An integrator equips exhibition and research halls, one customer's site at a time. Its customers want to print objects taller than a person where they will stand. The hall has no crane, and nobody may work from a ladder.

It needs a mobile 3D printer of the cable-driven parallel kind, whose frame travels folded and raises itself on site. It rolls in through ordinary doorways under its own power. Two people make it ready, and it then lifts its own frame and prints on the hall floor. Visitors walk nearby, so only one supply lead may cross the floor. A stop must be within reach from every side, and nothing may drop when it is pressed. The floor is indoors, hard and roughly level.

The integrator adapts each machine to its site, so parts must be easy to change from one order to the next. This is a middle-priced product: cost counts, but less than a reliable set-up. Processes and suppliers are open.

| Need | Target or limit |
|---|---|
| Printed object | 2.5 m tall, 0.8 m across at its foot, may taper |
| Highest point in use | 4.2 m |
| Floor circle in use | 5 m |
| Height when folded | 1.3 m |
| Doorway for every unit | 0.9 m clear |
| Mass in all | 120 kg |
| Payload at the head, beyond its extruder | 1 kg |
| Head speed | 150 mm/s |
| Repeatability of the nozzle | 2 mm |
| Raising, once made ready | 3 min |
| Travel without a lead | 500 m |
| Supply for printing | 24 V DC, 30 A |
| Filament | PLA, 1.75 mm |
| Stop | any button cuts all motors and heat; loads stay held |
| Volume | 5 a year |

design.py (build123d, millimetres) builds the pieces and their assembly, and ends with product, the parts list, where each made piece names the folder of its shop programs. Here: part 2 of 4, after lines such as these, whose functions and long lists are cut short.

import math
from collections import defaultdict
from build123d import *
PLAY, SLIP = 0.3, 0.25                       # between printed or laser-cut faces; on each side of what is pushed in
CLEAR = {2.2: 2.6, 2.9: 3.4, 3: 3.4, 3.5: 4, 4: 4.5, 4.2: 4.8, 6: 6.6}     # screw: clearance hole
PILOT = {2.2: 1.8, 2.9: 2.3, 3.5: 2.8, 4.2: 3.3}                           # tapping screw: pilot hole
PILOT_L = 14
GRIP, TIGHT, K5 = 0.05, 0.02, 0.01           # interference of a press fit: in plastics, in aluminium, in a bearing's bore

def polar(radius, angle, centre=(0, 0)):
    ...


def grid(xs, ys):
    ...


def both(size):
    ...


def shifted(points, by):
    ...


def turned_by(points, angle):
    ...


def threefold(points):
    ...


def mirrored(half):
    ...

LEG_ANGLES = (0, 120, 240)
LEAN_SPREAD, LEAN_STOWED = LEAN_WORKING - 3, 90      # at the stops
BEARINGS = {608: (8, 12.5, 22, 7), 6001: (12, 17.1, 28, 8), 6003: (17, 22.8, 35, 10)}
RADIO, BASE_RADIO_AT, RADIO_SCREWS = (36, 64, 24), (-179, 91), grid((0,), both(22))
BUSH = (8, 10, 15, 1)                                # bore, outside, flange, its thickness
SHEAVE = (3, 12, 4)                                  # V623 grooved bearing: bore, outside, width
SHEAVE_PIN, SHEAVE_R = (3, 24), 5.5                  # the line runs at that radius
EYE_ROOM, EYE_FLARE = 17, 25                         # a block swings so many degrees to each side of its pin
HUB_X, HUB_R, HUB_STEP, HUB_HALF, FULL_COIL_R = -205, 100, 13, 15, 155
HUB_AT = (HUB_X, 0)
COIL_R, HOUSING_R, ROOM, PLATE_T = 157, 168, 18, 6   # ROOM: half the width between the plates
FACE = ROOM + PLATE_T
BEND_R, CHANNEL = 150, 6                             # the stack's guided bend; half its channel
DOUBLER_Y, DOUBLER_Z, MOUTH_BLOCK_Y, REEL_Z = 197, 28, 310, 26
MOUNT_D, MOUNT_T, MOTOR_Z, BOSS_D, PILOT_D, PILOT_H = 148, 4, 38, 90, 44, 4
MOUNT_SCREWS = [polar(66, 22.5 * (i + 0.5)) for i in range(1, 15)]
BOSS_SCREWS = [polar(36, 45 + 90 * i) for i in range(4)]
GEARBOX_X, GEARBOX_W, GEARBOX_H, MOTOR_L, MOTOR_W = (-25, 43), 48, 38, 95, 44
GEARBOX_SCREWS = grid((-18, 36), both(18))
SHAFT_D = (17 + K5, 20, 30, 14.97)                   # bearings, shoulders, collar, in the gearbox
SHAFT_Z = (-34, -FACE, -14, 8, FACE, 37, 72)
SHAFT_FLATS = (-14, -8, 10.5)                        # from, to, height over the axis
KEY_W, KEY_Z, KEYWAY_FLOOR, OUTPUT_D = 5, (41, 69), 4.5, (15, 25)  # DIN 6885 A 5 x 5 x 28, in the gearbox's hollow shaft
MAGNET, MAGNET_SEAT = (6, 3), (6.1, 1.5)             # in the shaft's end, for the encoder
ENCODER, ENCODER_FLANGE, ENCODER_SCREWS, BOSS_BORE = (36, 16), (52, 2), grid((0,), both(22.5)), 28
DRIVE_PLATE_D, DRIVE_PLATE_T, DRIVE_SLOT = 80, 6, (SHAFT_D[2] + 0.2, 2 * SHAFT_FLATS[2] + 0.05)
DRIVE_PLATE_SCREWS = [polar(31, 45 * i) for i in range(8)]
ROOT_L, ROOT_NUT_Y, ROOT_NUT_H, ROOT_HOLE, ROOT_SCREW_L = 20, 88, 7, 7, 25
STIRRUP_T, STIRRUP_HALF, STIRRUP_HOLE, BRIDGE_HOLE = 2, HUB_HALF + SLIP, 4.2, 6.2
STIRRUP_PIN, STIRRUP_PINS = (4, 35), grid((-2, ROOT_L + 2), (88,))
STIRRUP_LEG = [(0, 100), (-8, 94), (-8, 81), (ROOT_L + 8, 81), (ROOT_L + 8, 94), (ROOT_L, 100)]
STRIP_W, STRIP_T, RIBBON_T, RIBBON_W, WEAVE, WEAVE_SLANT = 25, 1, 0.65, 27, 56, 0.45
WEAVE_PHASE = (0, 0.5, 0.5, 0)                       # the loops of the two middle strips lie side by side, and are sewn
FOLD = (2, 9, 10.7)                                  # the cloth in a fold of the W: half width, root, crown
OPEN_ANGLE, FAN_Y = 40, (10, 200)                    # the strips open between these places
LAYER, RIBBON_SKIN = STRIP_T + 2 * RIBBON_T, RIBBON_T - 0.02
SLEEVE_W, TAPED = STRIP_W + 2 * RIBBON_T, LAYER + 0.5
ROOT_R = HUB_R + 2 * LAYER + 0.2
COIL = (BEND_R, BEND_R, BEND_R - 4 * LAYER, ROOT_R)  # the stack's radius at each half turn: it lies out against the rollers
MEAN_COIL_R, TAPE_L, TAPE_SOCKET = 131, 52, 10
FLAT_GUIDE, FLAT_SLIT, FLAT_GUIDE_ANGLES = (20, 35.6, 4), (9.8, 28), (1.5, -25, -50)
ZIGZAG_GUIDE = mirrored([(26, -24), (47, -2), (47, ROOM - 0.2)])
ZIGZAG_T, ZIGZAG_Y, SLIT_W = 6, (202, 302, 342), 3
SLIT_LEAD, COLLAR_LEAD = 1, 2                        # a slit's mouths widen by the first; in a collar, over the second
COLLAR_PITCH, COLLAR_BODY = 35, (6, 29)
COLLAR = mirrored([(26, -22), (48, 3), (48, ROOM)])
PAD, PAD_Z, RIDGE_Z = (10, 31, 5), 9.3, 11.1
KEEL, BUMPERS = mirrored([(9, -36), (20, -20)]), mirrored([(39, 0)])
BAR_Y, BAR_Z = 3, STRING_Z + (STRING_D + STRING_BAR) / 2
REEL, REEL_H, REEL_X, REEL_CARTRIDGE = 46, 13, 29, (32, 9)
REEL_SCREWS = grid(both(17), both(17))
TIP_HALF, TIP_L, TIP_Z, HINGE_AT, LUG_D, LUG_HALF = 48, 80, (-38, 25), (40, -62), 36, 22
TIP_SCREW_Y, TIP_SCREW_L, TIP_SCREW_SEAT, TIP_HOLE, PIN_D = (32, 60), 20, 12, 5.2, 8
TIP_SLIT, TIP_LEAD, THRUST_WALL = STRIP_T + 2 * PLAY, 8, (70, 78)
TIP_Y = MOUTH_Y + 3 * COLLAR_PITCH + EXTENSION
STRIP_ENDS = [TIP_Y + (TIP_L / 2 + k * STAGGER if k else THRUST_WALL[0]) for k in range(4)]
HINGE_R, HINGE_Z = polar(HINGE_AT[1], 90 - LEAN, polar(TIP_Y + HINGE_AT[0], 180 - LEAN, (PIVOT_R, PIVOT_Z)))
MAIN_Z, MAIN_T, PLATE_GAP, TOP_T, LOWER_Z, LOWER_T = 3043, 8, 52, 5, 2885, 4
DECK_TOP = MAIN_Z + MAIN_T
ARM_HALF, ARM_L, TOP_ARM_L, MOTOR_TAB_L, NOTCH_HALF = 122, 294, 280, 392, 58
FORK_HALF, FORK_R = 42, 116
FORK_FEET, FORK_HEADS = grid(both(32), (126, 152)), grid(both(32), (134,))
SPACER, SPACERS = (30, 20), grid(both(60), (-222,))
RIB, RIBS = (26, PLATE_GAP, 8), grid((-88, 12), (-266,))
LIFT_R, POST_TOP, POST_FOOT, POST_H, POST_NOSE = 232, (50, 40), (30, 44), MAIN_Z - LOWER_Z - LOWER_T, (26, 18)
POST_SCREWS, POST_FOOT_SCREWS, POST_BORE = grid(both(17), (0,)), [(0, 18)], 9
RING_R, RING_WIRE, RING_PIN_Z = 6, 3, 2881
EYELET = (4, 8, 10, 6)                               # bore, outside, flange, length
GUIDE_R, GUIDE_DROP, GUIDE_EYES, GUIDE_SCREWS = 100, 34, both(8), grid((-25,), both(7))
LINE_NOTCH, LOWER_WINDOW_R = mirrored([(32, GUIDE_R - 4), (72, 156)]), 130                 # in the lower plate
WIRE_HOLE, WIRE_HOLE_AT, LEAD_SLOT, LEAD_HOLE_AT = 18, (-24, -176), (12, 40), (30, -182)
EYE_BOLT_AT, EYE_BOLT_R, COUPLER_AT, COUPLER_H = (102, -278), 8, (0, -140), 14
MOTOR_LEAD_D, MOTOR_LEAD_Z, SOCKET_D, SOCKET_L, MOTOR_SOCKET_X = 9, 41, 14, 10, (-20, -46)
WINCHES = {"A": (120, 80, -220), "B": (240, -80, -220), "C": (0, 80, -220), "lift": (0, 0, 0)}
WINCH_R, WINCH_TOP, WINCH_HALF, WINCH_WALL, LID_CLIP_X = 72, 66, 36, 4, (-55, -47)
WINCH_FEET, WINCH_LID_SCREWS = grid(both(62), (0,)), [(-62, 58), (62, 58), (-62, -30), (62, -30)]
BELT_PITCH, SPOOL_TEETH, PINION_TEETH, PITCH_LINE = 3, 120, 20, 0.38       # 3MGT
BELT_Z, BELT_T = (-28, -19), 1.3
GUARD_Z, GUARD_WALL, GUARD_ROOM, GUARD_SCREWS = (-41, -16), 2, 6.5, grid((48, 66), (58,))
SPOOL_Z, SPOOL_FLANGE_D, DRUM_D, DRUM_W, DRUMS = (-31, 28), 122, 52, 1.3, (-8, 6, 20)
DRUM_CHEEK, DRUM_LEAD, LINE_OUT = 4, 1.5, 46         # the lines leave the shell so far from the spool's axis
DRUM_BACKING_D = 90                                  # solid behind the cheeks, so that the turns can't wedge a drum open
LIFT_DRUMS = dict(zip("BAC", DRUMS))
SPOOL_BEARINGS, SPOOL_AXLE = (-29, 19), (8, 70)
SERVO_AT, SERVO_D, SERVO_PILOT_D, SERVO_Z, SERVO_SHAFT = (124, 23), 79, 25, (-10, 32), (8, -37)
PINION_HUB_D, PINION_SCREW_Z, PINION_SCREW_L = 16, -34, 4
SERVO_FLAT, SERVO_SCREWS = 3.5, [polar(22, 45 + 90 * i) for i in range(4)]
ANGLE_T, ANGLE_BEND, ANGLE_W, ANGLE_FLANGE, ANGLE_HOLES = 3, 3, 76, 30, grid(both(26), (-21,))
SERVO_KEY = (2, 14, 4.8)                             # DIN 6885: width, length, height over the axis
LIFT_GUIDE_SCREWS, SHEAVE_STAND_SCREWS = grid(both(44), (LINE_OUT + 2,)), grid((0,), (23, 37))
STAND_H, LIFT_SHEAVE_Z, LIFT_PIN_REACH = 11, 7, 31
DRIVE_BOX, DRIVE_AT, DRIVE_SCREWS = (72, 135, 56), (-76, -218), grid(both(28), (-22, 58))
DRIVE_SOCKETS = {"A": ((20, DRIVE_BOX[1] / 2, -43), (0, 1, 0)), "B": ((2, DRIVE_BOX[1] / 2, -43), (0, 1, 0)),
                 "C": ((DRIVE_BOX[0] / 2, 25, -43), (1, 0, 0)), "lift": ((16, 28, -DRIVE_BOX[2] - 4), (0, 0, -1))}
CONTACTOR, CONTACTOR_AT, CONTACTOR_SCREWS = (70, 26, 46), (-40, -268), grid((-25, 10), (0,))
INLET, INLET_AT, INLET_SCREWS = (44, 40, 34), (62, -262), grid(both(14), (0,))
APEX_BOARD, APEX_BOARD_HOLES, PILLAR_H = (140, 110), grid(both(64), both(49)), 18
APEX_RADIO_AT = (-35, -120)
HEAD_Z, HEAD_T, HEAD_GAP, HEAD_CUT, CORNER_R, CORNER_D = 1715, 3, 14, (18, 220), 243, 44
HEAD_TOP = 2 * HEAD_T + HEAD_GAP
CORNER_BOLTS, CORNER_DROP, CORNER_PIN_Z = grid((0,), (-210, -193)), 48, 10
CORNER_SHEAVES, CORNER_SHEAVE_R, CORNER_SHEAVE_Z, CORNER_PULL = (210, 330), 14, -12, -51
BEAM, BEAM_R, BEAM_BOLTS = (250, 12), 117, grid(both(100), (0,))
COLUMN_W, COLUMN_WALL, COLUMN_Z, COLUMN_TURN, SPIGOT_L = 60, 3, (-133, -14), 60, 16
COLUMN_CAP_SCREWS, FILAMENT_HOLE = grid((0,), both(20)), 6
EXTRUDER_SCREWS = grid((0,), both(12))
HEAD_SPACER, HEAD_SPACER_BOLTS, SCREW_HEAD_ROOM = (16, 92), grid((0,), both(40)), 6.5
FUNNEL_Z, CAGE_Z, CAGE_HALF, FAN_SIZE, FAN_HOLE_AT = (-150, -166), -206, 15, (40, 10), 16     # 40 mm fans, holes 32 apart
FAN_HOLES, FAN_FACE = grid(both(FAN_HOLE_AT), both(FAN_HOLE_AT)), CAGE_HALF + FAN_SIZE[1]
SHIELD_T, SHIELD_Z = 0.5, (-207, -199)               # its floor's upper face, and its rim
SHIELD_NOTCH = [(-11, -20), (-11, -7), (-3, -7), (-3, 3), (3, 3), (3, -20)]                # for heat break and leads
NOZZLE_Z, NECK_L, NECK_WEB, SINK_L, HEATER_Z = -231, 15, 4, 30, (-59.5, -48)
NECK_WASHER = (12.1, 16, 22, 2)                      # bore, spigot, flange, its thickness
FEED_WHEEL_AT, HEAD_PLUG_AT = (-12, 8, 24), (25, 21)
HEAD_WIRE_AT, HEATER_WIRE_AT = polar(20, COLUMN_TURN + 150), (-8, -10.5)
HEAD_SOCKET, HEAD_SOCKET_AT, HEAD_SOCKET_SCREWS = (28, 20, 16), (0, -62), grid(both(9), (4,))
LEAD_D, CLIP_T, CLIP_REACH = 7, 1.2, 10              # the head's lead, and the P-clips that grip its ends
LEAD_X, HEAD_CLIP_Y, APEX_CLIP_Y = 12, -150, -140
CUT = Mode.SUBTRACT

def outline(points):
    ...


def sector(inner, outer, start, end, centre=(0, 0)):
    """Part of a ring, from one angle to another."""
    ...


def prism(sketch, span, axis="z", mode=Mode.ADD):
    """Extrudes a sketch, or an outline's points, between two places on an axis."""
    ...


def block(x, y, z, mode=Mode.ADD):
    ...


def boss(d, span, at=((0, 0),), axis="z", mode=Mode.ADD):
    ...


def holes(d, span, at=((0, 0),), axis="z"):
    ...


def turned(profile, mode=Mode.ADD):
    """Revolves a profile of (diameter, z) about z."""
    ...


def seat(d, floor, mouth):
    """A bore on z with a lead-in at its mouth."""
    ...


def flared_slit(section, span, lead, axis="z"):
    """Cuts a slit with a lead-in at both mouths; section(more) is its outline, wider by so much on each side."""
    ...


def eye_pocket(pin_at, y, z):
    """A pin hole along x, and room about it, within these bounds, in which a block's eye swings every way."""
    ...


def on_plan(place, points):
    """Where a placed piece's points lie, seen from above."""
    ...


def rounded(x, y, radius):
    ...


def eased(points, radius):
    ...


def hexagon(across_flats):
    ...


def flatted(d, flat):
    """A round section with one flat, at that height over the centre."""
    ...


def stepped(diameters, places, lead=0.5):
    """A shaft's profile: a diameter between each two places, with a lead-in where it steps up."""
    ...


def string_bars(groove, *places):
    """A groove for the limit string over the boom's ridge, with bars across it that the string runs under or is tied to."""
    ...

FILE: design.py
def bearing_pocket():
    """The pilot and the 6003 seat that motor mount and back boss share."""
    _, _, outside, wide = BEARINGS[6003]
    turned([(0, -PILOT_H), (PILOT_D - 1, -PILOT_H), (PILOT_D, 0.5 - PILOT_H), (PILOT_D, 0), (0, 0)])
    seat(outside - GRIP, wide, -PILOT_H)
    holes(BOSS_BORE, (0, MOTOR_Z - FACE))


def make_motor_mount():
    top, half = MOTOR_Z - FACE, GEARBOX_W / 2
    with BuildPart() as mount:
        turned([(0, 0), (MOUNT_D, 0), (MOUNT_D, MOUNT_T), (84, MOUNT_T), (80, 9), (0, 9)])
        prism(rounded((GEARBOX_X[0] - 4, GEARBOX_X[1]), both(half + 9), 4), (0, top + 8))       # its walls take the torque
        block((GEARBOX_X[0] - SLIP, GEARBOX_X[1]), both(half + SLIP), (top, top + 8), CUT)
        bearing_pocket()
        holes(CLEAR[3], (0, MOUNT_T), MOUNT_SCREWS)
        holes(PILOT[4.2], (0, top), GEARBOX_SCREWS)
    return mount.part


def make_back_boss():
    with BuildPart() as back:
        turned([(0, 0), (BOSS_D, 0), (BOSS_D, MOUNT_T), (58, MOUNT_T), (54, MOTOR_Z - FACE), (0, MOTOR_Z - FACE)])
        bearing_pocket()
        holes(CLEAR[3], (0, MOUNT_T), BOSS_SCREWS)
        holes(PILOT[2.9], (MOUNT_T, MOTOR_Z - FACE), ENCODER_SCREWS)
    return back.part


def make_hub_encoder():
    """It reads the magnet in the hub shaft, and counts turns without power."""
    (d, high), (flange, thick) = ENCODER, ENCODER_FLANGE
    with BuildPart() as encoder:
        turned([(0, -1.5), (BOSS_BORE - 1.3, -1.5), (BOSS_BORE - PLAY, -1), (BOSS_BORE - PLAY, 0), (flange, 0), (flange, thick),
                (d, thick), (d, high - 1), (d - 2, high), (0, high)])
        holes(CLEAR[2.9], (0, thick), ENCODER_SCREWS)
    return encoder.part


def make_boom_motor():
    with BuildPart() as motor:
        prism(rounded(GEARBOX_X, both(GEARBOX_W / 2), 3), (0, GEARBOX_H))
        prism(rounded(both(MOTOR_W / 2), (0, MOTOR_W), 6), (GEARBOX_X[1], GEARBOX_X[1] + MOTOR_L), "x")
        boss(28, (0, GEARBOX_H + 2))
        boss(10, (0, GEARBOX_H + 1.5), grid((22,), both(7)))
        holes(OUTPUT_D[1] + 0.1, (0, GEARBOX_H - 2))
        holes(CLEAR[4.2], (0, GEARBOX_H), GEARBOX_SCREWS)
    return motor.part


def make_boom_motor_output():
    span = (0, GEARBOX_H - 2)
    with BuildPart() as sleeve:
        boss(OUTPUT_D[1], span)
        holes(OUTPUT_D[0], span)
        block(both(KEY_W / 2 + 0.02), (0, KEYWAY_FLOOR + KEY_W + PLAY), span, CUT)
    return sleeve.part


def key_outline():
    with BuildSketch() as slot:
        SlotCenterPoint((0, sum(KEY_Z) / 2), (0, KEY_Z[1] - KEY_W / 2), KEY_W)
    return slot.sketch


def make_key():
    with BuildPart() as key:
        prism(key_outline(), (KEYWAY_FLOOR, KEYWAY_FLOOR + KEY_W), "y")
    return key.part


def make_hub():
    """Its rim is a spiral that gains one stack in a turn; the strips' roots butt against the step."""
    wide = both(HUB_HALF)
    with BuildPart() as hub:
        with BuildSketch() as spiral:
            with BuildLine():
                CenterArc((0, -HUB_STEP / 4), HUB_R + HUB_STEP / 4, 90, 180)
                CenterArc((0, HUB_STEP / 4), HUB_R + 3 * HUB_STEP / 4, 270, 180)
                Line((0, HUB_R + HUB_STEP), (0, HUB_R))
            make_face()
        extrude(spiral.sketch, amount=HUB_HALF, both=True)
        block((0, ROOT_L + PLAY), (HUB_R, HUB_R + HUB_STEP), wide, CUT)
        for start in range(125, 400, 60):
            prism(sector(48, HUB_R - 6, start, start + 52), (-HUB_HALF, HUB_HALF - 3), mode=CUT)
        seat(DRIVE_PLATE_D + 1, SHAFT_FLATS[1], -HUB_HALF)
        seat(SHAFT_D[2] + PLAY, SHAFT_Z[3], SHAFT_FLATS[1])
        holes(SHAFT_D[1] + PLAY, wide)
        holes(PILOT[4.2], (SHAFT_FLATS[1], 10), DRIVE_PLATE_SCREWS)
        middle = ROOT_L / 2                                       # the root's screw and nut
        holes(6.6, (ROOT_NUT_Y - 4, HUB_R), [(middle, 0)], "y")
        block((middle - 5 - SLIP, middle + 5 + SLIP), (ROOT_NUT_Y, ROOT_NUT_Y + ROOT_NUT_H + PLAY), (-6, HUB_HALF), CUT)
        holes(STIRRUP_PIN[0] - GRIP, wide, STIRRUP_PINS)
    return hub.part


SHAFT_PROFILE = stepped([SHAFT_D[i] for i in (0, 1, 2, 1, 0, 3)], SHAFT_Z)


def make_hub_shaft():
    with BuildPart() as shaft:
        turned(SHAFT_PROFILE)
        start, end, height = SHAFT_FLATS
        for side in (-1, 1):
            block(both(SHAFT_D[2]), (side * height, side * SHAFT_D[2]), (start, end), CUT)
        prism(key_outline(), (KEYWAY_FLOOR, SHAFT_D[3]), "y", CUT)
        holes(MAGNET_SEAT[0], (SHAFT_Z[0], SHAFT_Z[0] + MAGNET_SEAT[1]))
    return shaft.part


def make_drive_plate(slot=DRIVE_SLOT):
    """Its broached slot sits on the two flats of the shaft's collar."""
    with BuildPart() as plate:
        boss(DRIVE_PLATE_D, (0, DRIVE_PLATE_T))
        block(both(slot[0] / 2), both(slot[1] / 2), (0, DRIVE_PLATE_T), CUT)
        holes(CLEAR[4.2], (0, DRIVE_PLATE_T), DRIVE_PLATE_SCREWS)
    return plate.part


STIRRUP_TOP = ROOT_R + 2 * LAYER


def make_root_stirrup():
    """Holds the stack down on the hub. The screw that passes through the strips, to pull them in, ends in its bridge."""
    with BuildPart() as stirrup:
        outer, low = STIRRUP_HALF + STIRRUP_T, STIRRUP_LEG[2][1]
        prism(rounded((low, STIRRUP_TOP + STIRRUP_T), both(outer), 2 * STIRRUP_T), (0, ROOT_L), "x")
        prism(STIRRUP_LEG, both(outer))
        prism(rounded((0, STIRRUP_TOP), both(STIRRUP_HALF), STIRRUP_T), both(HUB_R), "x", CUT)
        holes(BRIDGE_HOLE, (HUB_R, HUB_R + HUB_STEP), [(ROOT_L / 2, 0)], "y")
        holes(STIRRUP_HOLE, both(outer), STIRRUP_PINS)
    return stirrup.part


# ---------------------------------------------------------------- boom
def strip_pitch(angle):
    return SLEEVE_W * math.sin(math.radians(angle)) + LAYER * math.cos(math.radians(angle))


def strip_place(k, y):
    """Strip k (0 lies innermost on the coil) at that place: its middle across the boom, and its lean."""
    t = min(max((y - FAN_Y[0]) / (FAN_Y[1] - FAN_Y[0]), 0), 1)
    angle = OPEN_ANGLE * t * t * (3 - 2 * t)
    return (k - 1.5) * strip_pitch(angle), angle if k % 2 == 0 else -angle


def strip_section(k, y, skin=0.0, slant=0.0):
    """The outline of a strip with a skin round it; a slanted one follows the edge of the ribbon."""
    thick, wide, corners = STRIP_T / 2 + skin, STRIP_W / 2 + skin, []
    for corner in ((-thick, -wide), (thick, -wide), (thick, wide), (-thick, wide)):
        along = y + slant * corner[1]
        middle, lean = strip_place(k, along)
        x, z = turned_by([corner], lean)[0]
        corners.append((middle + x, along, z))
    return Wire.make_polygon(corners)


def coil_arcs():
    """The stack's way in from the fan: each arc's start, radius and angle. The last start is the root's."""
    arcs = [(Location(), BEND_R, 90)]
    for i, (start, end) in enumerate(zip(COIL, (*COIL[1:], COIL[-1]))):
        angle = -90 - 180 * i
        arcs.append((Pos(polar(start, angle, HUB_AT)) * Rot(0, 0, angle), (start + end) / 2, 180))
    return arcs


def wound(section, radius, start, angle):
    axis = Axis((-radius, 0, 0), (0, 0, -1))
    return Solid.revolve(section.rotate(axis, start), angle, axis)


def run_off(k):
    """Strip k between the coil and the bend: what of it lies within the full coil's circle, and what beyond."""
    run = Solid.extrude(Face(strip_section(k, 0)), (0, HUB_X + BEND_R, 0)).moved(Pos(-BEND_R, -BEND_R) * Rot(0, 0, -90))
    circle = Solid.make_cylinder(FULL_COIL_R, 2 * ROOM, Plane((*HUB_AT, -ROOM)))
    return run.cut(run.cut(circle)), run.cut(circle)


def pierce_root():
    holes(ROOT_HOLE, (HUB_R, STIRRUP_TOP), [(HUB_X + ROOT_L / 2, 0)], "y")


def make_boom_coil():
    """The four strips as far as they are wound up, and turn with the hub."""
    _, *arcs, (root, _, _) = coil_arcs()
    with BuildPart() as coil:
        for k in range(4):
            flat = Face(strip_section(k, 0))
            add([Solid.extrude(flat, (0, -ROOT_L, 0)).moved(root), run_off(k)[0],
                 *(wound(flat, radius, 0, angle).moved(start) for start, radius, angle in arcs)])
        pierce_root()
    return coil.part


def make_boom_fan():
    """The same strips on their way through the housing: round the bend, and fanning out."""
    stations = [FAN_Y[0] + (FAN_Y[1] - FAN_Y[0]) * i / 8 for i in range(9)]
    with BuildPart() as fan:
        for k in range(4):
            flat = Face(strip_section(k, 0))
            add([run_off(k)[1], wound(flat, BEND_R, 0, 90), Solid.extrude(flat, (0, FAN_Y[0], 0)),
                 Solid.make_loft([strip_section(k, y) for y in stations])])
    return fan.part


def make_boom_strips():
    """The same strips as far as they are paid out, open to a W. The innermost is punched for the tip's two screws.
    The others reach the tip's middle when stowed, and run out past it in steps."""
    with BuildPart() as strips:
        for k, end in enumerate(STRIP_ENDS):
            extrude(Face(strip_section(k, FAN_Y[1])), amount=end - FAN_Y[1], dir=(0, 1, 0))
        with Locations([clamp_plane(TIP_Y + y) for y in TIP_SCREW_Y]):
            Cylinder(TIP_HOLE / 2, 2 * STRIP_T, mode=CUT)
    return strips.part


def ribbon_ring(k, y=0, slant=0.0):
    return Face(strip_section(k, y, RIBBON_SKIN, slant), [strip_section(k, y, 0, slant)])


def bent_loops(k, start, radius, angle):
    count = round(math.radians(angle) * radius / WEAVE)
    step = angle / count
    return [wound(ribbon_ring(k), radius, step * (i + WEAVE_PHASE[k]), step * RIBBON_W / WEAVE).moved(start) for i in range(count)]


def make_coil_ribbons():
    _, *arcs, (root, _, _) = coil_arcs()
    with BuildPart() as ribbons:
        add([Solid.extrude(ribbon_ring(k), (0, -ROOT_L, 0)).moved(root) for k in range(4)])
        pierce_root()
        add([loop for k in range(4) for arc in arcs for loop in bent_loops(k, *arc)], clean=False)
    return ribbons.part


def make_ribbon(pair):
    """One aramid tape, woven in figures of eight round two strips, and sewn to the other ribbon along the ridge."""
    # Its crossings are drawn as one band along the fold, and only where the W is open
    half, root, crown = FOLD
    fold_x, opened, end = zigzag_line()[pair[1]][0], FAN_Y[1] + STRIP_W * WEAVE_SLANT, TIP_Y - RIBBON_W - TAPE_SOCKET
    stitches = outline([(0, root), (math.copysign(half, fold_x), crown), (0, crown)]).moved(Plane.XZ.location)
    folded, loops = [], []
    for k in pair:
        folded += bent_loops(k, *coil_arcs()[0])
        for y in range(FAN_Y[0] + round(WEAVE_PHASE[k] * WEAVE), end, WEAVE):
            if y < opened:
                outer, inner = (Solid.make_loft([strip_section(k, y + RIBBON_W * i / 2, s) for i in range(3)])
                                for s in (RIBBON_SKIN, 0.05))
                folded.append(outer.cut(inner))
                continue
            loops.append(Solid.extrude(ribbon_ring(k, y, WEAVE_SLANT), (0, RIBBON_W, 0)))
            if k in (1, 2):
                loops.append(Solid.extrude(stitches.moved(Pos(0, y + 8)), (0, RIBBON_W - 4, 0)))
    with BuildPart() as ribbon:
        prism([(fold_x, -root), (fold_x - half, -crown), (fold_x + half, -crown)], (opened + RIBBON_W, end - RIBBON_W), "y")
        add(loops, clean=False)
        add(folded, clean=False)
    return ribbon.part


def zigzag_line():
    pitch = strip_pitch(OPEN_ANGLE)
    return [((i - 2) * pitch, (-1) ** i * pitch / 2 / math.tan(math.radians(OPEN_ANGLE))) for i in range(5)]


def zigzag(width, strips=range(4)):
    """The W-shaped slit, or its part for those strips."""
    with BuildSketch() as slit:
        for start, end in (zigzag_line()[k:k + 2] for k in strips):
            SlotCenterPoint((Vector(start) + Vector(end)) / 2, end, width)
    return slit.sketch


def make_end_tape():
    with BuildPart() as tape:
        prism(zigzag(TAPED), (-TAPE_L, TAPE_SOCKET), "y")
        block(both(TIP_HALF), (-TAPE_L, 0), (RIDGE_Z, ROOM), CUT)
        for k in range(4):
            woven = Face(strip_section(k, TIP_Y, RIBBON_SKIN)).moved(Pos(0, -TIP_Y - TAPE_L))
            extrude(woven, amount=TAPE_L + TAPE_SOCKET, dir=(0, 1, 0), mode=CUT)
    return tape.part


def flat_slit(more=0):
    return rounded(both(FLAT_SLIT[0] / 2 + more), both(FLAT_SLIT[1] / 2 + more), SLIT_W / 2 + more)


def zigzag_slit(more=0):
    return zigzag(SLIT_W + 2 * more)


def make_flat_guide():
    with BuildPart() as guide:
        prism(rounded(both(FLAT_GUIDE[0] / 2), both(FLAT_GUIDE[1] / 2), 1), (0, FLAT_GUIDE[2]))
        flared_slit(flat_slit, (0, FLAT_GUIDE[2]), SLIT_LEAD)
    return guide.part


def make_zigzag_guide():
    with BuildPart() as guide:
        prism(eased(ZIGZAG_GUIDE, 1), (0, ZIGZAG_T))
        flared_slit(zigzag_slit, (0, ZIGZAG_T), SLIT_LEAD)
    return guide.part


def make_collar(side):
    """Holds the W open. Its reel sits to one side, so that the collars nest; both strings pull in the middle, so that it doesn't cock."""
    long = (0, COLLAR_PITCH)
    with BuildPart() as collar:
        prism(eased(COLLAR, 3), COLLAR_BODY, "y")
        prism(KEEL, (0, COLLAR_BODY[1]), "y")
        prism(zigzag_slit(3), long, "y")
        block(both(PAD[0] / 2 + 3), long, (PAD_Z - 3, ROOM))
        boss(9, long, BUMPERS, "y")
        x = side * REEL_X
        prism(rounded((x - REEL / 2, x + REEL / 2), (1, REEL + 1), 6), (ROOM + 1, REEL_Z))
        block((x - 16, x + 14), COLLAR_BODY, (ROOM - 1, REEL_Z))
        string_bars(long, BAR_Y, COLLAR_PITCH - BAR_Y)
        holes(PILOT[2.2], (ROOM + 1, REEL_Z), shifted(REEL_SCREWS, (x, REEL / 2 + 1)))
        flared_slit(zigzag_slit, long, COLLAR_LEAD, "y")
        block(both(PAD[0] / 2), long, (PAD_Z - 1, PAD_Z + PAD[2]), CUT)
    return collar.part


def make_inner_collar():
    return make_collar(-1)


def make_outer_collar():
    return make_collar(1)


def make_drag_pad():
    """Presses on the boom's ridge, so that the collar rides along until its string is out."""
    with BuildPart() as pad:
        prism(rounded(both(PAD[0] / 2), (0, PAD[1]), 0.5), (0, PAD[2]))
    return pad.part


def make_reel_case():
    with BuildPart() as case:
        prism(rounded(both(REEL / 2), both(REEL / 2), 6), (0, REEL_H - 3))
        turned([(0, 0), (REEL - 4, 0), (REEL - 4, REEL_H - 2), (REEL - 8, REEL_H), (0, REEL_H)])
        seat(REEL_CARTRIDGE[0] + 2 * SLIP, REEL_CARTRIDGE[1], 0)
        block(both(2 + SLIP), (0, REEL / 2), (0, 6.7), CUT)
        holes(CLEAR[2.2], (0, REEL_H), [*REEL_SCREWS, (0, 0)])
    return case.part


def make_string_reel():
    with BuildPart() as reel:
        boss(REEL_CARTRIDGE[0], (0, REEL_CARTRIDGE[1]))
        block(both(2), (0, REEL / 2), (1.5, 6.3))
    return reel.part


def clamp_plane(y):
    """On the innermost strip in the tip, with z square to it and toward the screws' heads."""
    middle, lean = strip_place(0, TIP_Y)
    x, z = polar(1, 180 + lean)
    return Plane((middle, y, 0), (0, 1, 0), (x, 0, z))


def make_tip_block():
    """The fourth collar: the innermost strip butts against a wall in it and is pinned by two screws, while the others slide through."""
    back, front = TIP_Z
    with BuildPart() as tip:
        prism(rounded(both(TIP_HALF), TIP_Z, 3), (0, TIP_L), "y")
        block(both(LUG_HALF), (HINGE_AT[0] - LUG_D / 2, HINGE_AT[0] + LUG_D / 2), (HINGE_AT[1], back))
        boss(LUG_D, both(LUG_HALF), [HINGE_AT], "x")
        holes(BUSH[1], both(LUG_HALF), [HINGE_AT], "x")
        for x, z in grid(both(TIP_HALF), (-20, -29)):
            block((x - 1, x + 1), (0, TIP_L), (z - 1, z + 1), CUT)
        block((-TIP_HALF, -4), (0, 14), (ROOM + 0.5, front), CUT)             # room for the last collar's reel
        string_bars((0, TAPE_SOCKET), BAR_Y)
        prism(rounded((-26, 40), (back + 5, -19), 3), (0, 18), "y", CUT)
        prism(zigzag(TIP_SLIT, (1, 2, 3)), (0, TIP_L), "y", CUT)
        for span in ((0, THRUST_WALL[0]), (THRUST_WALL[1], TIP_L)):
            prism(zigzag(TIP_SLIT), span, "y", CUT)
        prism(zigzag(TAPED + 0.1), (0, TAPE_SOCKET), "y", CUT)
        for k in range(4):                                                    # leads the strips' ends in
            loft([zigzag(width, [k]).face().moved(Pos(0, y) * Plane.XZ.location)
                  for y, width in ((TAPE_SOCKET, TAPED - 0.1 * (k % 2)), (TAPE_SOCKET + TIP_LEAD, STRIP_T - 0.1 * (k % 2)))],
                 ruled=True, mode=CUT)
        for y in TIP_SCREW_Y:
            for d, floor in ((TIP_HOLE, -TIP_SCREW_L - 1), (6, -9), (9.5, 0)):    # screw, insert, head
                with Locations(clamp_plane(y).offset(TIP_SCREW_SEAT + floor)):
                    Cylinder(d / 2, 30, align=(Align.CENTER, Align.CENTER, Align.MIN), mode=CUT)
    return tip.part


# ---------------------------------------------------------------- apex
def winch_place(name):
    """A winch's own axes: z along its spool, x toward its motor, y up."""
    angle, x, y = WINCHES[name]
    return Rot(0, 0, angle) * Plane((x, y, MAIN_Z - WINCH_TOP), (0, -1, 0), (-1, 0, 0)).location


def over_winches(points):
    """Points (x, z) on top of each winch, as they lie on the main plate."""
    return [tuple((winch_place(name) * Pos(x, 0, z)).position)[:2] for name in WINCHES for x, z in points]


def apex_outline(arm, notch):
    side = (ARM_HALF + NOTCH_HALF / 2) / math.cos(math.radians(30))
    arm_end = turned_by([(-ARM_HALF, -arm), (ARM_HALF, -arm)], 120)
    return threefold([*arm_end, *mirrored([(NOTCH_HALF, side), (NOTCH_HALF, notch)])])


POSTS = threefold([(0, -LIFT_R)])
APEX_CLIP_AT, HEAD_CLIP_AT = (LEAD_HOLE_AT[0] - CLIP_REACH, APEX_CLIP_Y), (LEAD_X - CLIP_REACH, HEAD_CLIP_Y)
FROM_ABOVE = threefold(shifted(POST_SCREWS, (0, -LIFT_R)) + shifted(GUIDE_SCREWS, (0, GUIDE_R)))
FROM_BELOW = threefold(FORK_FEET + SPACERS)
ANGLE_BOLTS = over_winches(shifted(ANGLE_HOLES, (SERVO_AT[0], SERVO_Z[0])))
UNIT_BOLTS = [*shifted(CONTACTOR_SCREWS, CONTACTOR_AT), *turned_by(shifted(INLET_SCREWS, INLET_AT), 240),
              *turned_by(shifted(RADIO_SCREWS, APEX_RADIO_AT), 120)]


def lift_sheave_places():
    """For each lifting line, on the main plate: the sheave over its drum and the one over its post, each with y toward the other."""
    spans = [(Vector(-LIFT_DRUMS[leg], LINE_OUT), Vector(post)) for leg, post in zip("ABC", POSTS)]
    return [[Plane(here, (there - here).cross(Vector(0, 0, 1)), (0, 0, 1)).location * Pos(0, SHEAVE_R)
             for here, there in (span, span[::-1])] for span in spans]


def sheave_stand_screws():
    return [p for _, place in lift_sheave_places() for p in on_plan(place, SHEAVE_STAND_SCREWS)]


def make_main_plate():
    with BuildPart() as plate:
        through = (0, MAIN_T)
        prism(apex_outline(ARM_L, 164), through)
        for angle, x, _ in list(WINCHES.values())[:3]:
            tab = [(x - 20, -ARM_L), (x + 4, -MOTOR_TAB_L), (x + 42, -MOTOR_TAB_L), (x + 42, -ARM_L)]
            prism(turned_by(tab, angle), through)
        fillet(plate.edges().filter_by(Axis.Z), 4)
        prism(rounded((-DRUMS[2] - 6, -DRUMS[0] + 6), (LINE_OUT - 6, LINE_OUT + 4), 4), through, mode=CUT)
        holes(WIRE_HOLE, through, [WIRE_HOLE_AT])
        prism(rounded(both(LEAD_SLOT[0] / 2), both(LEAD_SLOT[1] / 2), 5).moved(Rot(0, 0, 240) * Pos(LEAD_HOLE_AT)), through, mode=CUT)
        holes(CLEAR[3], through, APEX_BOARD_HOLES + turned_by([APEX_CLIP_AT], 240))
        holes(CLEAR[6], through, turned_by([EYE_BOLT_AT], 240))
        holes(POST_BORE, through, POSTS)
        holes(CLEAR[3.5], through, FROM_ABOVE + FROM_BELOW + over_winches(WINCH_FEET) + LIFT_GUIDE_SCREWS + sheave_stand_screws())
        holes(CLEAR[4], through, ANGLE_BOLTS + UNIT_BOLTS + shifted(DRIVE_SCREWS, DRIVE_AT))
    return plate.part


def make_top_plate():
    with BuildPart() as plate:
        prism(eased(apex_outline(TOP_ARM_L, 146), 4), (0, TOP_T))
        holes(CLEAR[3.5], (0, TOP_T), threefold(FORK_HEADS + SPACERS))
    return plate.part


def make_lower_plate():
    with BuildPart() as plate:
        through = (0, LOWER_T)
        prism(eased(threefold(grid(both(18), (-LIFT_R - 22,))), 6), through)
        prism(eased(threefold([(0, -LOWER_WINDOW_R)]), 15), through, mode=CUT)
        for angle in LEG_ANGLES:                                              # the side lines pass here, however steeply
            prism(eased(turned_by(LINE_NOTCH, angle), 8), through, mode=CUT)
        holes(CLEAR[6], through, turned_by([COUPLER_AT], 240))
        holes(POST_NOSE[0] + PLAY, through, POSTS)
        holes(CLEAR[2.9], through, threefold(shifted(POST_FOOT_SCREWS, (0, -LIFT_R))))
    return plate.part


def make_hinge_fork():
    """About its pin. The tip's back meets the upright face when stowed, and the slope when spread."""
    low, high, back = DECK_TOP - HINGE_Z, DECK_TOP + PLATE_GAP - HINGE_Z, FORK_R - HINGE_R
    reach, swing = TIP_Z[0] - HINGE_AT[1] - 0.1, LEAN_STOWED - LEAN_SPREAD
    with BuildPart() as fork:
        with BuildSketch(Plane.YZ) as cheek:
            with BuildLine():
                nose = CenterArc((0, 0), reach, 0, swing)
                top = ((nose @ 1).X - (high - (nose @ 1).Y) * math.tan(math.radians(swing)), high)
                Polyline(nose @ 1, top, (back, high), (back, low), (reach, low), nose @ 0)
            make_face()
        extrude(cheek.sketch, amount=FORK_HALF, both=True)
        block(both(LUG_HALF + BUSH[3] + PLAY), (-LUG_D / 2 - 3, reach), (low, high), CUT)
        holes(PIN_D, both(FORK_HALF), axis="x")
        holes(PILOT[3.5], (low, low + PILOT_L), shifted(FORK_FEET, (0, -HINGE_R)))
        holes(PILOT[3.5], (high - PILOT_L, high), shifted(FORK_HEADS, (0, -HINGE_R)))
    return fork.part


PIN_GROOVE = (7, 2 * FORK_HALF + 0.4, 0.95)          # for a DIN 6799 clip: diameter, place, width
PIN_PROFILE = stepped((12, PIN_D - 0.05), (-3, 0, 2 * FORK_HALF + 4))


def make_hinge_pin():
    with BuildPart() as pin:
        turned(PIN_PROFILE)
        root, start, wide = PIN_GROOVE
        turned([(root, start), (PIN_D, start), (PIN_D, start + wide), (root, start + wide)], CUT)
    return pin.part


def make_plate_spacer():
    with BuildPart() as spacer:
        prism(rounded(both(SPACER[0] / 2), both(SPACER[1] / 2), 2), (0, PLATE_GAP))
        holes(PILOT[3.5], (0, PILOT_L))
        holes(PILOT[3.5], (PLATE_GAP - PILOT_L, PLATE_GAP))
    return spacer.part


def make_plate_rib():
    with BuildPart() as rib:
        prism(rounded(both(RIB[0] / 2), (0, RIB[1]), 1), (0, RIB[2]))
    return rib.part

def ring_pocket(y, pin_z, span):
    """Room for a line ring that hangs on a cross pin."""
    prism(rounded(both(5), (y - 10, y + 10), 2), span, mode=CUT)
    holes(SHEAVE_PIN[0] - GRIP, both(30), [(y, pin_z)], "x")


def make_line_post():
    """Takes a lifting line down past the winches to its ring."""
    end = -POST_H - POST_NOSE[1]
    with BuildPart() as post:
        loft([rounded(both(x / 2), both(y / 2), 4).moved(Pos(0, 0, z))
              for (x, y), z in ((POST_TOP, 0), (POST_TOP, -50), (POST_FOOT, -POST_H))], ruled=True)
        turned([(0, end), (POST_NOSE[0] - 1, end), (POST_NOSE[0], end + 1), (POST_NOSE[0], -POST_H), (0, -POST_H)])
        holes(POST_BORE, (end, 0))
        holes(22, (-110, 0))
        ring_pocket(0, RING_PIN_Z - MAIN_Z, (end, end + 24))
        holes(PILOT[3.5], (-PILOT_L, 0), POST_SCREWS)
        holes(PILOT[2.9], (-POST_H, 15 - POST_H), POST_FOOT_SCREWS)
    return post.part


def make_line_guide():
    """Turns a pair of side lines down toward their base."""
    with BuildPart() as guide:
        prism(rounded((-32, 18), both(13), 4), (-GUIDE_DROP, EYELET[3] - GUIDE_DROP))
        prism(rounded((-32, -18), both(13), 4), (-GUIDE_DROP, 0))
        holes(EYELET[1] + 0.1, (-GUIDE_DROP, 0), grid(GUIDE_EYES, (0,)))
        holes(PILOT[3.5], (-PILOT_L, 0), GUIDE_SCREWS)
    return guide.part


def sheave_slot(spot, reach):
    """Room for an upright sheave, and the hole for its pin, which comes in from +x."""
    with Locations(spot * Pos(0, 0, LIFT_SHEAVE_Z)):
        Box(SHEAVE[2] + 2 * SLIP, SHEAVE[1] + 2, 2 * STAND_H, mode=CUT)
    with Locations(spot * Pos(0, 0, LIFT_SHEAVE_Z) * Plane.YZ.location):
        Cylinder((SHEAVE_PIN[0] - GRIP) / 2, 2 * reach, mode=CUT)


def make_lift_guide():
    """Its three sheaves turn the lifting lines toward the posts. Its screws stand clear of the winch below."""
    (left, y), (right, _) = LIFT_GUIDE_SCREWS
    with BuildPart() as guide:
        prism(rounded((left - 6, right + 6), (y - 8, y + 8), 4), (0, 4))
        prism(rounded((-DRUMS[2] - 16, -DRUMS[0] + 16), (LINE_OUT - 16, LINE_OUT + 15), 4), (0, STAND_H))
        boss(9, (0, PILOT_L), LIFT_GUIDE_SCREWS)
        for spot, _ in lift_sheave_places():
            sheave_slot(spot, LIFT_PIN_REACH)
        holes(PILOT[3.5], (0, PILOT_L), LIFT_GUIDE_SCREWS)
        holes(10, (0, STAND_H), turned_by(WINCH_FEET, 90))                    # room for the winch's screw
    return guide.part


def make_sheave_stand():
    """Its sheave turns a lifting line down into its post."""
    with BuildPart() as stand:
        prism(rounded(both(SHEAVE_PIN[1] / 2), both(10), 3), (0, STAND_H))
        prism(rounded(both(6), (0, SHEAVE_STAND_SCREWS[1][1] + 6), 3), (0, STAND_H - 1))
        sheave_slot(Location(), SHEAVE_PIN[1])
        holes(PILOT[3.5], (0, STAND_H), SHEAVE_STAND_SCREWS)
    return stand.part


def winch_outline(radius):
    return Face(Wire([Edge.make_three_point_arc((-radius, 0), (0, -radius), (radius, 0)),
                      *Wire.make_polygon([(radius, 0), (radius, WINCH_TOP), (-radius, WINCH_TOP), (-radius, 0)],
                                         close=False).edges()]))


def make_winch_shell():
    inside, room = WINCH_R - WINCH_WALL, WINCH_HALF - WINCH_WALL
    with BuildPart() as shell:
        prism(winch_outline(WINCH_R), (-WINCH_HALF, room))
        prism(winch_outline(inside), both(room), mode=CUT)
        for side in (-1, 1):
            block((side * 53, side * WINCH_R), (51.5, WINCH_TOP), (-14, room))
        block((43, WINCH_R), (54, WINCH_TOP), (-room, -14))
        boss(9, both(room), WINCH_LID_SCREWS[2:])
        prism(winch_outline(WINCH_R), both(WINCH_HALF), mode=Mode.INTERSECT)
        block((40, WINCH_R), (-42, 54), (-room, GUARD_Z[1]), CUT)             # the belt's way out
        prism([(62, -34), (102, -9), (102, 45), (69, 52), (69, 0)], (GUARD_Z[1], GUARD_Z[1] + GUARD_WALL))    # shuts the guard
        block((inside, SERVO_AT[0] - ANGLE_W / 2 - PLAY), (50, 59), (-14, -7))    # stops the motor angle before the belt can jump
        holes(PILOT[2.9], (-WINCH_HALF, PILOT_L - WINCH_HALF), GUARD_SCREWS)
        boss(12, (-room, SPOOL_BEARINGS[0]))
        seat(SPOOL_AXLE[0] - GRIP, -SPOOL_AXLE[1] / 2, SPOOL_BEARINGS[0])
        holes(SPOOL_AXLE[0] / 2, (-WINCH_HALF, 0))
        holes(EYELET[1] + 0.1, (-WINCH_R, -inside), grid((LINE_OUT,), DRUMS[:2]), "x")
        holes(PILOT[3.5], (WINCH_TOP - 13, WINCH_TOP), WINCH_FEET, "y")
        holes(PILOT[2.9], (room - PILOT_L, room), WINCH_LID_SCREWS)
    return shell.part


def make_winch_lid():
    room, bearing = WINCH_HALF - WINCH_WALL, SPOOL_BEARINGS[1] + BEARINGS[608][3] + PLAY
    with BuildPart() as lid:
        prism(winch_outline(WINCH_R), (room, WINCH_HALF))
        boss(12, (bearing, room))
        seat(SPOOL_AXLE[0] + PLAY, SPOOL_AXLE[1] / 2, bearing)
        holes(SPOOL_AXLE[0] / 2, (0, WINCH_HALF))
        holes(CLEAR[2.9], (room, WINCH_HALF), WINCH_LID_SCREWS)
        lead = (SERVO_AT[1], MOTOR_LEAD_Z)                                    # a clip for the motor's lead
        boss(MOTOR_LEAD_D + 4, LID_CLIP_X, [lead], "x")
        holes(MOTOR_LEAD_D, LID_CLIP_X, [lead], "x")
        block(LID_CLIP_X, (lead[0] - 3.8, lead[0] + 3.8), (lead[1], lead[1] + MOTOR_LEAD_D), CUT)
    return lid.part


def tip_diameter(teeth):
    return teeth * BELT_PITCH / math.pi - 2 * PITCH_LINE


def belt_grooves(teeth, span):
    holes(1.9, span, [polar(tip_diameter(teeth) / 2 - 0.25, 360 / teeth * i) for i in range(teeth)])


def make_spool():
    """A toothed rim and three drums, each one line wide. A line can only lie turn on turn, so its length follows from the angle."""
    low, high = SPOOL_Z
    teeth, rim, tips = (BELT_Z[0] - 1, BELT_Z[1] + 1), SPOOL_FLANGE_D, tip_diameter(SPOOL_TEETH)
    profile = [(0, low), (rim, low), (rim, teeth[0]), (tips, teeth[0]), (tips, teeth[1]), (rim, teeth[1]),
               (rim, teeth[1] + 2), (DRUM_BACKING_D, teeth[1] + 2)]
    cheek = [(DRUM_D, DRUM_W / 2), (rim - 2 * DRUM_LEAD, DRUM_W / 2), (rim, DRUM_W / 2 + DRUM_LEAD),
             (rim, DRUM_W / 2 + DRUM_CHEEK), (DRUM_BACKING_D, DRUM_W / 2 + DRUM_CHEEK)]
    for z in DRUMS:
        profile += [*((d, z - out) for d, out in reversed(cheek)), *((d, z + out) for d, out in cheek)]
    with BuildPart() as spool:
        turned([*profile, (DRUM_BACKING_D, high), (0, high)])
        belt_grooves(SPOOL_TEETH, teeth)
        for inner, outer, span in ((15, DRUM_D / 2 - 4, SPOOL_Z), (DRUM_D / 2 + 2, tips / 2 - 6, (low, teeth[1] + 2))):
            prism(Sketch([sector(inner, outer, a + 6, a + 54) for a in range(0, 360, 60)]), span, mode=CUT)
        holes(18, SPOOL_Z)
        seat(BEARINGS[608][2] - GRIP, SPOOL_BEARINGS[0] + BEARINGS[608][3], low)
        seat(BEARINGS[608][2] - GRIP, SPOOL_BEARINGS[1], high)
        holes(2.5, (18, DRUM_D / 2 + 0.5), grid((0,), DRUMS), "y")            # each line is knotted behind its hole
    return spool.part


def make_pinion():
    teeth, d = (BELT_Z[0] - 1, BELT_Z[1] + 1), tip_diameter(PINION_TEETH)
    with BuildPart() as pinion:
        turned([(0, teeth[0] - 1.5), (23, teeth[0] - 1.5), (23, teeth[0]), (d, teeth[0]), (d, teeth[1]),
                (23, teeth[1]), (23, teeth[1] + 1.5), (0, teeth[1] + 1.5)])
        boss(PINION_HUB_D, (SERVO_SHAFT[1], teeth[0]))
        belt_grooves(PINION_TEETH, teeth)
        holes(SERVO_SHAFT[0], (SERVO_SHAFT[1], 0))
        block(both(SERVO_KEY[0] / 2 + 0.01), (-SERVO_KEY[2] - 0.2, 0), (SERVO_SHAFT[1], 0), CUT)
        holes(3, (0, PINION_HUB_D), [(0, PINION_SCREW_Z)], "y")                 # M3, onto the shaft's flat, with threadlocker
    return pinion.part


def belt_outline(more):
    """Round spool and pinion, that far outside their teeth."""
    large, small = tip_diameter(SPOOL_TEETH) / 2, tip_diameter(PINION_TEETH) / 2
    toward = math.degrees(math.atan2(SERVO_AT[1], SERVO_AT[0]))
    wrap = math.degrees(math.acos((large - small) / math.hypot(*SERVO_AT)))
    spool = [polar(large + more, toward + a) for a in (wrap, 180, -wrap)]
    pinion = [polar(small + more, toward + a, SERVO_AT) for a in (-wrap, 0, wrap)]
    return Face(Wire([Edge.make_three_point_arc(*spool), Edge.make_line(spool[2], pinion[0]),
                      Edge.make_three_point_arc(*pinion), Edge.make_line(pinion[2], spool[0])]))


def make_belt():
    # Drawn as its back, without the teeth
    with BuildPart() as belt:
        prism(belt_outline(BELT_T), BELT_Z)
        prism(belt_outline(0), BELT_Z, mode=CUT)
    return belt.part


def make_belt_guard():
    """Keeps fingers out of the belt, which is in reach when the frame is lowered."""
    floor, rim = GUARD_Z
    with BuildPart() as guard:
        prism(belt_outline(GUARD_ROOM + GUARD_WALL), GUARD_Z)
        prism(rounded((42, WINCH_R), (40, WINCH_TOP - 3.5), 2), (floor, -WINCH_HALF))
        prism(belt_outline(GUARD_ROOM), (floor + GUARD_WALL, rim), mode=CUT)
        prism(winch_outline(WINCH_R + PLAY), (-WINCH_HALF, rim), mode=CUT)
        block((-WINCH_R, 42), both(WINCH_R), GUARD_Z, CUT)
        holes(CLEAR[2.9], GUARD_Z, GUARD_SCREWS)
    return guard.part


ANGLE_TOP = WINCH_TOP - SERVO_AT[1]


def angle_slot(x, y):
    """The motor slides in these to tension its belt."""
    return SlotOverall(8, CLEAR[4], mode=Mode.PRIVATE).face().moved(Pos(x, y))


def make_motor_angle():
    """About the motor's axis, with its web under z = 0."""
    slots = Sketch([angle_slot(*p) for p in ANGLE_HOLES])
    with BuildPart() as angle:
        prism(rounded((-ANGLE_W, ANGLE_TOP), (-ANGLE_W, 0), ANGLE_BEND + ANGLE_T), both(ANGLE_W / 2), "x")
        prism(rounded((-2 * ANGLE_W, ANGLE_TOP - ANGLE_T), (-2 * ANGLE_W, -ANGLE_T), ANGLE_BEND), both(ANGLE_W), "x", CUT)
        block(both(ANGLE_W), (0, ANGLE_TOP), (-ANGLE_FLANGE, 0), Mode.INTERSECT)
        boss(ANGLE_W, (-ANGLE_T, 0))
        holes(SERVO_PILOT_D + PLAY, (-ANGLE_T, 0))
        holes(CLEAR[4], (-ANGLE_T, 0), SERVO_SCREWS)
        prism(slots, (0, ANGLE_TOP), "y", CUT)
    return angle.part


def make_winch_motor():
    long = SERVO_Z[1] - SERVO_Z[0]
    with BuildPart() as motor:
        turned([(0, -2), (SERVO_PILOT_D, -2), (SERVO_PILOT_D, 0), (SERVO_D - 4, 0), (SERVO_D, 2), (SERVO_D, long - 2),
                (SERVO_D - 4, long), (0, long)])
        elbow = MOTOR_LEAD_Z - SERVO_Z[0]                                     # its angled socket
        boss(SOCKET_D + 1, (long, elbow + SOCKET_D / 2 + 0.5), [(MOTOR_SOCKET_X[0], 0)])
        boss(SOCKET_D, MOTOR_SOCKET_X, [(0, elbow)], "x")
        holes(SERVO_SHAFT[0] + 0.1, (-2, 25))
        holes(4, (0, 9), SERVO_SCREWS)
    return motor.part


def make_winch_motor_shaft():
    """With its key, and a flat for the set screw."""
    end, (wide, long, high) = SERVO_SHAFT[1] - SERVO_Z[0], SERVO_KEY
    with BuildPart() as shaft:
        boss(SERVO_SHAFT[0], (-3, 25))
        prism(flatted(SERVO_SHAFT[0], SERVO_FLAT), (end, -3))
        block(both(wide / 2), (-high, 0), (end + 3, end + 3 + long))
    return shaft.part


def make_servo_drive():
    wide, long, high = DRIVE_BOX
    with BuildPart() as drive:
        prism(rounded(both(wide / 2), both(long / 2), 2), (-high - 4, -4))
        boss(10, (-4, 0), DRIVE_SCREWS)
        holes(4, (-12, 0), DRIVE_SCREWS)
        with Locations([Plane(at, z_dir=way) for at, way in DRIVE_SOCKETS.values()]):
            Cylinder(SOCKET_D / 2, 2 * SOCKET_L)
    return drive.part


def make_box_unit(size, screws):
    """A bought box that is screwed on from below, M4."""
    with BuildPart() as unit:
        prism(rounded(both(size[0] / 2), both(size[1] / 2), 2), (0, size[2]))
        holes(4, (0, 12), screws)
    return unit.part


def make_power_inlet():
    with BuildPart() as inlet:
        add(make_box_unit(INLET, INLET_SCREWS))
        holes(24, (-INLET[1] / 2, -6), [(0, INLET[2] / 2)], "y")
        boss(3, (-16, -6), grid(both(4), (13, 21)), "y")
    return inlet.part


def make_eye_bolt():
    """The supply lead's support grip hooks into it, and takes the lead's weight off the plug."""
    with BuildPart() as bolt:
        turned([(0, -17), (6, -17), (6, 0), (13, 0), (13, 2), (8, 4), (0, 4)])
        with Locations((0, 0, EYE_BOLT_R + 3)):
            Torus(EYE_BOLT_R, 2, rotation=(90, 0, 0))
    return bolt.part


def make_tube_coupler():
    """The filament's guide tube ends in it."""
    with BuildPart() as coupler:
        turned([(0, -12), (6, -12), (6, 0), (9, 0), (9, COUPLER_H), (0, COUPLER_H)])
        prism(hexagon(10), (0, 8))
        holes(4, (2, COUPLER_H))
        holes(2.5, (-12, 2))
    return coupler.part


# ---------------------------------------------------------------- head
HEAD_BOLTS = threefold(CORNER_BOLTS + shifted(BEAM_BOLTS, (0, BEAM_R))) + turned_by(HEAD_SPACER_BOLTS, COLUMN_TURN)


def make_head_plate():
    with BuildPart() as plate:
        through = (0, HEAD_T)
        prism(eased(threefold(grid(both(HEAD_CUT[0]), (-HEAD_CUT[1],))), 2), through)
        for angle in LEG_ANGLES:
            prism(eased(turned_by(mirrored([(30, 48), (125, 102)]), angle), 6), through, mode=CUT)
        holes(FILAMENT_HOLE, through)
        holes(8, through, [HEAD_WIRE_AT])
        holes(CLEAR[3], through, HEAD_BOLTS + turned_by(COLUMN_CAP_SCREWS + EXTRUDER_SCREWS, COLUMN_TURN))
        holes(CLEAR[3], through, turned_by([HEAD_CLIP_AT], 240))
        holes(CLEAR[4], through, turned_by(shifted(HEAD_SOCKET_SCREWS, HEAD_SOCKET_AT), 240))
    return plate.part


def corner_pin_place(angle):
    """The pin of a side line's block in a head corner: along x, with y toward the base."""
    return Rot(0, 0, angle - 90) * Pos(0, CORNER_SHEAVE_R, CORNER_SHEAVE_Z)


def make_head_corner():
    with BuildPart() as corner:
        turned([(0, -CORNER_DROP), (12, -CORNER_DROP), (20, -32), (CORNER_D - 4, -22), (CORNER_D, -12),
                (CORNER_D - 4, HEAD_T), (CORNER_D, HEAD_TOP), (0, HEAD_TOP)])
        prism(mirrored([(16, 0), (24, 58)]), (HEAD_T, HEAD_T + HEAD_GAP))
        holes(CLEAR[3], (0, HEAD_TOP), shifted(CORNER_BOLTS, (0, CORNER_R)))
        ring_pocket(CORNER_R - LIFT_R, CORNER_PIN_Z, (HEAD_T, HEAD_TOP))
        for angle in CORNER_SHEAVES:
            eye_pocket(corner_pin_place(angle), (-8, EYE_ROOM + 1), (-EYE_ROOM - 1, 9))
    return corner.part


def make_head_socket():
    """The head's lead plugs into it; the wires of extruder, heater, thermistor and fans leave from its terminals."""
    with BuildPart() as socket:
        add(make_box_unit(HEAD_SOCKET, HEAD_SOCKET_SCREWS))
        boss(SOCKET_D - 2, (-HEAD_SOCKET[1] / 2 - SOCKET_L, 0), [(0, HEAD_SOCKET[2] / 2)], "y")
    return socket.part


def make_head_beam():
    with BuildPart() as beam:
        prism(rounded(both(BEAM[0] / 2), both(BEAM[1] / 2), 2), (0, HEAD_GAP))
        for x in both(55):
            block((x - 22, x + 22), (-1, BEAM[1] / 2), (0, HEAD_GAP), CUT)
        holes(CLEAR[3], (0, HEAD_GAP), BEAM_BOLTS)
    return beam.part


def make_head_spacer():
    """Bolted between the plates, it carries the filament's thrust from extruder to column. The cap's screw heads locate it."""
    with BuildPart() as spacer:
        through = (0, HEAD_GAP)
        prism(rounded(*(both(size / 2) for size in HEAD_SPACER), 2), through)
        holes(FILAMENT_HOLE, through)
        holes(SCREW_HEAD_ROOM, through, COLUMN_CAP_SCREWS + EXTRUDER_SCREWS)
        holes(CLEAR[3], through, HEAD_SPACER_BOLTS)
    return spacer.part


SPIGOT = both(COLUMN_W / 2 - COLUMN_WALL - SLIP)
COLUMN_SCREW_Z = (COLUMN_Z[0] + SPIGOT_L / 2, COLUMN_Z[1] - SPIGOT_L / 2)


def make_column_cap():
    with BuildPart() as cap:
        block(both(COLUMN_W / 2), both(COLUMN_W / 2), (COLUMN_Z[1], 0))
        prism(rounded(SPIGOT, SPIGOT, 2), (COLUMN_Z[1] - SPIGOT_L, COLUMN_Z[1]))
        chamfer(cap.edges().group_by(Axis.Z)[0], 0.8)
        holes(FILAMENT_HOLE, (COLUMN_Z[0], 0))
        holes(8, (COLUMN_Z[0], 0), turned_by([HEAD_WIRE_AT], -COLUMN_TURN))
        holes(PILOT[2.9], (-15, 0), COLUMN_CAP_SCREWS)
        holes(PILOT[2.9], SPIGOT, [(0, COLUMN_SCREW_Z[1])], "y")
    return cap.part


def make_column():
    with BuildPart() as column:
        inside = both(COLUMN_W / 2 - COLUMN_WALL)
        block(both(COLUMN_W / 2), both(COLUMN_W / 2), COLUMN_Z)
        block(inside, inside, COLUMN_Z, CUT)
        holes(CLEAR[2.9], both(COLUMN_W), grid((0,), COLUMN_SCREW_Z), "y")
    return column.part


FAN_Z = (FUNNEL_Z[1] + CAGE_Z) / 2


def make_hot_end_mount():
    """A funnel, and under it the duct round the hot end's fins: one fan blows in, the other draws out."""
    half = FAN_SIZE[0] / 2
    with BuildPart() as mount:
        loft([outline(mirrored([(x, -y), (x, y)])).moved(Pos(0, 0, z)) for x, y, z in
              ((COLUMN_W / 2, COLUMN_W / 2, COLUMN_Z[0]), (COLUMN_W / 2, COLUMN_W / 2, FUNNEL_Z[0]),
               (FAN_FACE, half + 1, FUNNEL_Z[1]))], ruled=True)
        prism(rounded(SPIGOT, SPIGOT, 2), (COLUMN_Z[0], COLUMN_Z[0] + SPIGOT_L))
        chamfer(mount.edges().group_by(Axis.Z)[-1], 0.8)
        block(both(CAGE_HALF), both(half), (CAGE_Z, FUNNEL_Z[1]))
        web = FUNNEL_Z[1] + NECK_WASHER[3]
        holes(26, (web + NECK_WEB, 0))
        holes(NECK_WASHER[1] + PLAY, (CAGE_Z, 0))
        holes(25, (CAGE_Z, web))
        holes(32, both(CAGE_HALF), [(0, FAN_Z)], "x")
        holes(6, (CAGE_Z, 0), [HEATER_WIRE_AT])
        holes(PILOT[2.9], SPIGOT, [(0, COLUMN_SCREW_Z[0])], "y")
        holes(PILOT[2.9], both(CAGE_HALF), shifted(FAN_HOLES, (0, FAN_Z)), "x")
    return mount.part


def make_hot_end():
    """From the shoulder of its M12 x 1.5 neck down: the cooled fins, and the heat break."""
    fins = [p for z in range(0, -SINK_L, -3) for p in ((22, z), (22, z - 1.2), (11, z - 1.2), (11, z - 3))]
    with BuildPart() as hot_end:
        turned([(4.1, 0), (4.1, NECK_L), (12, NECK_L), (12, 0), *fins, (4, -SINK_L), (4, HEATER_Z[1]), (2, HEATER_Z[1]), (2, 0)])
    return hot_end.part


def make_heater_block():
    with BuildPart() as heater:
        block((-12, 8), (-13, 7), HEATER_Z)
        holes(6, (HEATER_Z[0], HEATER_Z[0] + 7))                              # M6: the nozzle seals on its floor
        holes(2, HEATER_Z)
    return heater.part


def make_heat_shield():
    """A bright tray that keeps the heater block's heat off the duct and the fans."""
    floor, rim = SHIELD_Z
    long = both(FAN_SIZE[0] / 2)
    with BuildPart() as shield:
        prism(rounded(both(FAN_FACE + SHIELD_T), (floor - SHIELD_T, FAN_Z), 2 * SHIELD_T), long, "y")
        prism(rounded(both(FAN_FACE), (floor, FAN_Z), SHIELD_T), long, "y", CUT)
        block(both(2 * FAN_FACE), long, (rim, FAN_Z), CUT)
        prism(SHIELD_NOTCH, (floor - SHIELD_T, floor), mode=CUT)
        holes(CLEAR[2.9], both(2 * FAN_FACE), grid(both(FAN_HOLE_AT), (FAN_Z - FAN_HOLE_AT,)), "x")
    return shield.part


def make_nozzle():
    """The V6 pattern: M6, 12.5 long, 7 across flats."""
    with BuildPart() as nozzle:
        turned([(1.2, 0), (2.6, 0), (5.4, 2), (6, 2), (6, 12.5), (2, 12.5), (2, 2), (1.2, 1)])
        prism(hexagon(7), (2, 5))
        holes(2, (2, 5))
    return nozzle.part


def make_fan():
    size, thick = FAN_SIZE
    with BuildPart() as fan:
        prism(rounded(both(size / 2), both(size / 2), 3), (0, thick))
        prism(Sketch([sector(10, 18.5, a, a + 34) for a in range(0, 360, 45)]), (0, thick), mode=CUT)
        holes(CLEAR[3], (0, thick), FAN_HOLES)
    return fan.part


def make_extruder():
    """A geared dual-drive feeder on a NEMA 17 stepper; the filament runs down z."""
    with BuildPart() as extruder:
        prism(rounded(both(21), (0, 44), 5), (-12, 12), "x")
        prism(mirrored([(16, 0), (21, 5), (21, 37), (16, 42)]), (12, 38), "x")
        holes(4.1, (0, 44))
        holes(5.1, (FEED_WHEEL_AT[0], 10), [FEED_WHEEL_AT[1:]], "x")
        holes(3, (0, 8), EXTRUDER_SCREWS)
    return extruder.part


def make_extruder_wheel():
    with BuildPart() as wheel:
        turned([(0, -22), (5, -22), (5, 1), (24, 1), (24, 7), (0, 7)])
        holes(3, (1, 7), [polar(12.5, 30 * i) for i in range(12)])
    return wheel.part


# ---------------------------------------------------------------- standard parts
def make_tapping_screw(d, length):
    head, high = 1.9 * d, 0.83 * d
    with BuildPart() as screw:
        turned([(0, -length), (0.2 * d, -length), (d, 0.8 * d - length), (d, 0), (head, 0),
                (head, 0.55 * high), (0.66 * head, high), (0, high)])
        for x, y in ((0.45, 0.1), (0.1, 0.45)):
            block(both(x * d), both(y * d), (high / 2, high), CUT)
    return screw.part


def make_button_screw(d, length):
    head, high = 1.9 * d, 0.55 * d
    with BuildPart() as screw:
        turned([(0, -length), (d, -length), (d, 0), (head, 0), (head, 0.15 * high), (0.9 * head, 0.4 * high),
                (0.8 * d, high), (0, high)])
        prism(hexagon(0.62 * d), (0.3 * high, high), mode=CUT)
    return screw.part


def make_cap_screw(length, d=3, head=5.5, key=2.5):
    with BuildPart() as screw:
        turned([(0, -length), (d, -length), (d, 0), (head, 0), (head, d), (0, d)])
        prism(hexagon(key), (0.46 * d, d), mode=CUT)
    return screw.part
